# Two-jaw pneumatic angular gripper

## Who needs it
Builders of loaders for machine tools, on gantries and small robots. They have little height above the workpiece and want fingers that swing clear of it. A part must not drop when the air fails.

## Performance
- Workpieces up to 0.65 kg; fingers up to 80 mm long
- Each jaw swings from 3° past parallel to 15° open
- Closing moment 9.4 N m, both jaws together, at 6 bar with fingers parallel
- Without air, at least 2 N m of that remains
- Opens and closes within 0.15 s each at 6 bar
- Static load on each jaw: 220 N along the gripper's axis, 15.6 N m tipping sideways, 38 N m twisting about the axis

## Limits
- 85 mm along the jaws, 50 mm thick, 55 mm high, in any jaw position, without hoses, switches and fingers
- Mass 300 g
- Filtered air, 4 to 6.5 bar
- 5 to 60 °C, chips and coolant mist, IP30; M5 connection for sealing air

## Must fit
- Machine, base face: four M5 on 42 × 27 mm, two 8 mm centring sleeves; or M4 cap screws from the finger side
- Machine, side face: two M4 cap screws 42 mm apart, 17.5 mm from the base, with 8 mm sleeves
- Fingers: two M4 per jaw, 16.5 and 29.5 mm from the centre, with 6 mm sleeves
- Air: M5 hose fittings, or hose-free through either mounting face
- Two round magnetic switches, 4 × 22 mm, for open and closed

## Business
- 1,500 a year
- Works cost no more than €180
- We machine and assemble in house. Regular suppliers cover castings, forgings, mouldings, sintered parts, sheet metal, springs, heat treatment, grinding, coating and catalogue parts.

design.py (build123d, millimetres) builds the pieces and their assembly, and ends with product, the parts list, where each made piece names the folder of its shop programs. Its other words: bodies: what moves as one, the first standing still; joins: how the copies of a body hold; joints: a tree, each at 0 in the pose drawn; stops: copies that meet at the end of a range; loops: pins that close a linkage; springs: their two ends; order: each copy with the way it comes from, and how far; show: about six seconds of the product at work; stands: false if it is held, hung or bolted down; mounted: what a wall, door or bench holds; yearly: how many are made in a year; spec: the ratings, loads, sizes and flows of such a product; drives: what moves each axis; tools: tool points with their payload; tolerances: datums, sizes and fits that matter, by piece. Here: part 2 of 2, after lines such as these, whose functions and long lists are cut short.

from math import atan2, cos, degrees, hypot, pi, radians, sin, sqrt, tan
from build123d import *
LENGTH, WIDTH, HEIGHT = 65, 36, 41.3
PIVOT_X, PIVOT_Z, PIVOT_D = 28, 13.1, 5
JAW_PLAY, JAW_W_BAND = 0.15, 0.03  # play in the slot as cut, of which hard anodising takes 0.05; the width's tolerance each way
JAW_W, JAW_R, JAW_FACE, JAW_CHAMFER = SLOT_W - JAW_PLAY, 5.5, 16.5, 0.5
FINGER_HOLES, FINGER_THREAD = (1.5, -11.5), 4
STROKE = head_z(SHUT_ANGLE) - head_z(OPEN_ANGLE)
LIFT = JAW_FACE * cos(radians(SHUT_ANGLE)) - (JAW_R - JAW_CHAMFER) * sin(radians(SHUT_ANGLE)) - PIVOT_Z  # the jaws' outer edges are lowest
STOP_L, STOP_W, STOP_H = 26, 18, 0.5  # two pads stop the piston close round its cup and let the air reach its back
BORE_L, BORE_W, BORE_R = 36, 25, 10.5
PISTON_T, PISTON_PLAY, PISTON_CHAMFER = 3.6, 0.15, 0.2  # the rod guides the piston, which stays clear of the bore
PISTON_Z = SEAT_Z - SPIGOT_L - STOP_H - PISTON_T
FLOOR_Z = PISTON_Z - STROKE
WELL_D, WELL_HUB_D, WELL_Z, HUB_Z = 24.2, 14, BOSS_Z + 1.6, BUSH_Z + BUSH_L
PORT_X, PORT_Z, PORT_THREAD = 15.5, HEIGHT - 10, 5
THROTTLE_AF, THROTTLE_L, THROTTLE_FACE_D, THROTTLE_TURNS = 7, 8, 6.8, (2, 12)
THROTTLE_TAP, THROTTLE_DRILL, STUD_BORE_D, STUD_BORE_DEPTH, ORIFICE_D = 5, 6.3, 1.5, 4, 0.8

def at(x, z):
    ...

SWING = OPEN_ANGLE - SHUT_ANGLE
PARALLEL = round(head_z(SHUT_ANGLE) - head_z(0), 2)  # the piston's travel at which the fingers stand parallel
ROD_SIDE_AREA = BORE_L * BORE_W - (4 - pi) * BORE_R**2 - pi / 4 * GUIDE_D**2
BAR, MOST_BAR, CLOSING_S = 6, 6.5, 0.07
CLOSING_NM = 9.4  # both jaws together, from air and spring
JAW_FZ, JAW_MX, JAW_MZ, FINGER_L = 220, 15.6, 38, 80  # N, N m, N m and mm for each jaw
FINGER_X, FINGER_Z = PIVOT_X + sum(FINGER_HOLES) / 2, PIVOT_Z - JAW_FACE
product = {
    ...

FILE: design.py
    "show": [
        {"move": {"piston": -STROKE}, "seconds": 1.2},
        {"move": {"piston": -PARALLEL}, "seconds": 0.8},
        {"move": {"piston": -PARALLEL}, "seconds": 1},
        {"move": {"piston": -STROKE}, "seconds": 1.2},
        {"move": {"piston": 0}, "seconds": 0.8},
        {"move": {"piston": 0}, "seconds": 1},
    ],
    # The jaw's flanks run in the slot: the second is faced to size from the first, and the width is gauged
    "tolerances": {"Base jaw": {"general": "ISO 2768-mK", "datums": [[0, -JAW_W / 2, -JAW_FACE / 2], [0, 0, PIVOT_D / 2], [sum(FINGER_HOLES) / 2, 0, -JAW_FACE]],
                                "features": [{"at": [0, JAW_W / 2, -JAW_FACE / 2], "place": JAW_W_BAND}]}},
    "stands": False,
    "mounted": ["Housing-1"],
    "spec": {
        "size": [2 * (PIVOT_X + JAW_R), None, HEIGHT - PIVOT_Z + JAW_FACE],
        "grams": 270,
        "ip": 30,
        "mates": [["Housing-1", "M5"], ["Throttle-1", "M5"], ["Throttle-2", "M5"], ["Base jaw-1", "M4"], ["Base jaw-2", "M4"]],
        # Closing, the spring works with the air: 453 N + 144 N on a lever of 18 mm is 10.8 N m, or 9.6 after friction.
        "work": [{"drive": "piston", "by": "fluid", "out": "right jaw", "travel": SWING, "newtons": 1000 * CLOSING_NM, "rated": round(ROD_SIDE_AREA * BAR / 10)}],
        "loads": [{"in": "Housing-1", "bar": MOST_BAR},
                  {"on": "Base jaw-1", "newtons": JAW_FZ, "way": [0, 0, -1], "at": at(FINGER_X, FINGER_Z)},
                  {"on": "Base jaw-2", "newtons": 1000 * JAW_MX / FINGER_L, "way": [0, 1, 0], "at": at(-FINGER_X, FINGER_Z - FINGER_L)},
                  # The moment about the piston's axis, as a side force on a long arm
                  {"on": "Base jaw-1", "newtons": 1000 * JAW_MZ / FINGER_L, "way": [0, 1, 0], "at": at(FINGER_X + FINGER_L, FINGER_Z)},
                  *[{"joint": f"{side} jaw", "newton_metres": CLOSING_NM / 2} for side in ("right", "left")]],
        "flows": [{"of": "air", "bar": MOST_BAR, "in": [-PORT_X, -WIDTH / 2 - THROTTLE_L + 1, PORT_Z + LIFT], "out": at(-(BORE_L + STOP_L) / 4, PISTON_Z + PISTON_T + STOP_H / 2), "bore": ORIFICE_D},
                  {"of": "air", "bar": MOST_BAR, "in": [PORT_X, -WIDTH / 2 - THROTTLE_L + 1, PORT_Z + LIFT], "out": at((BORE_L + WELL_D) / 4, FLOOR_Z + 1), "bore": ORIFICE_D}],
    },
}
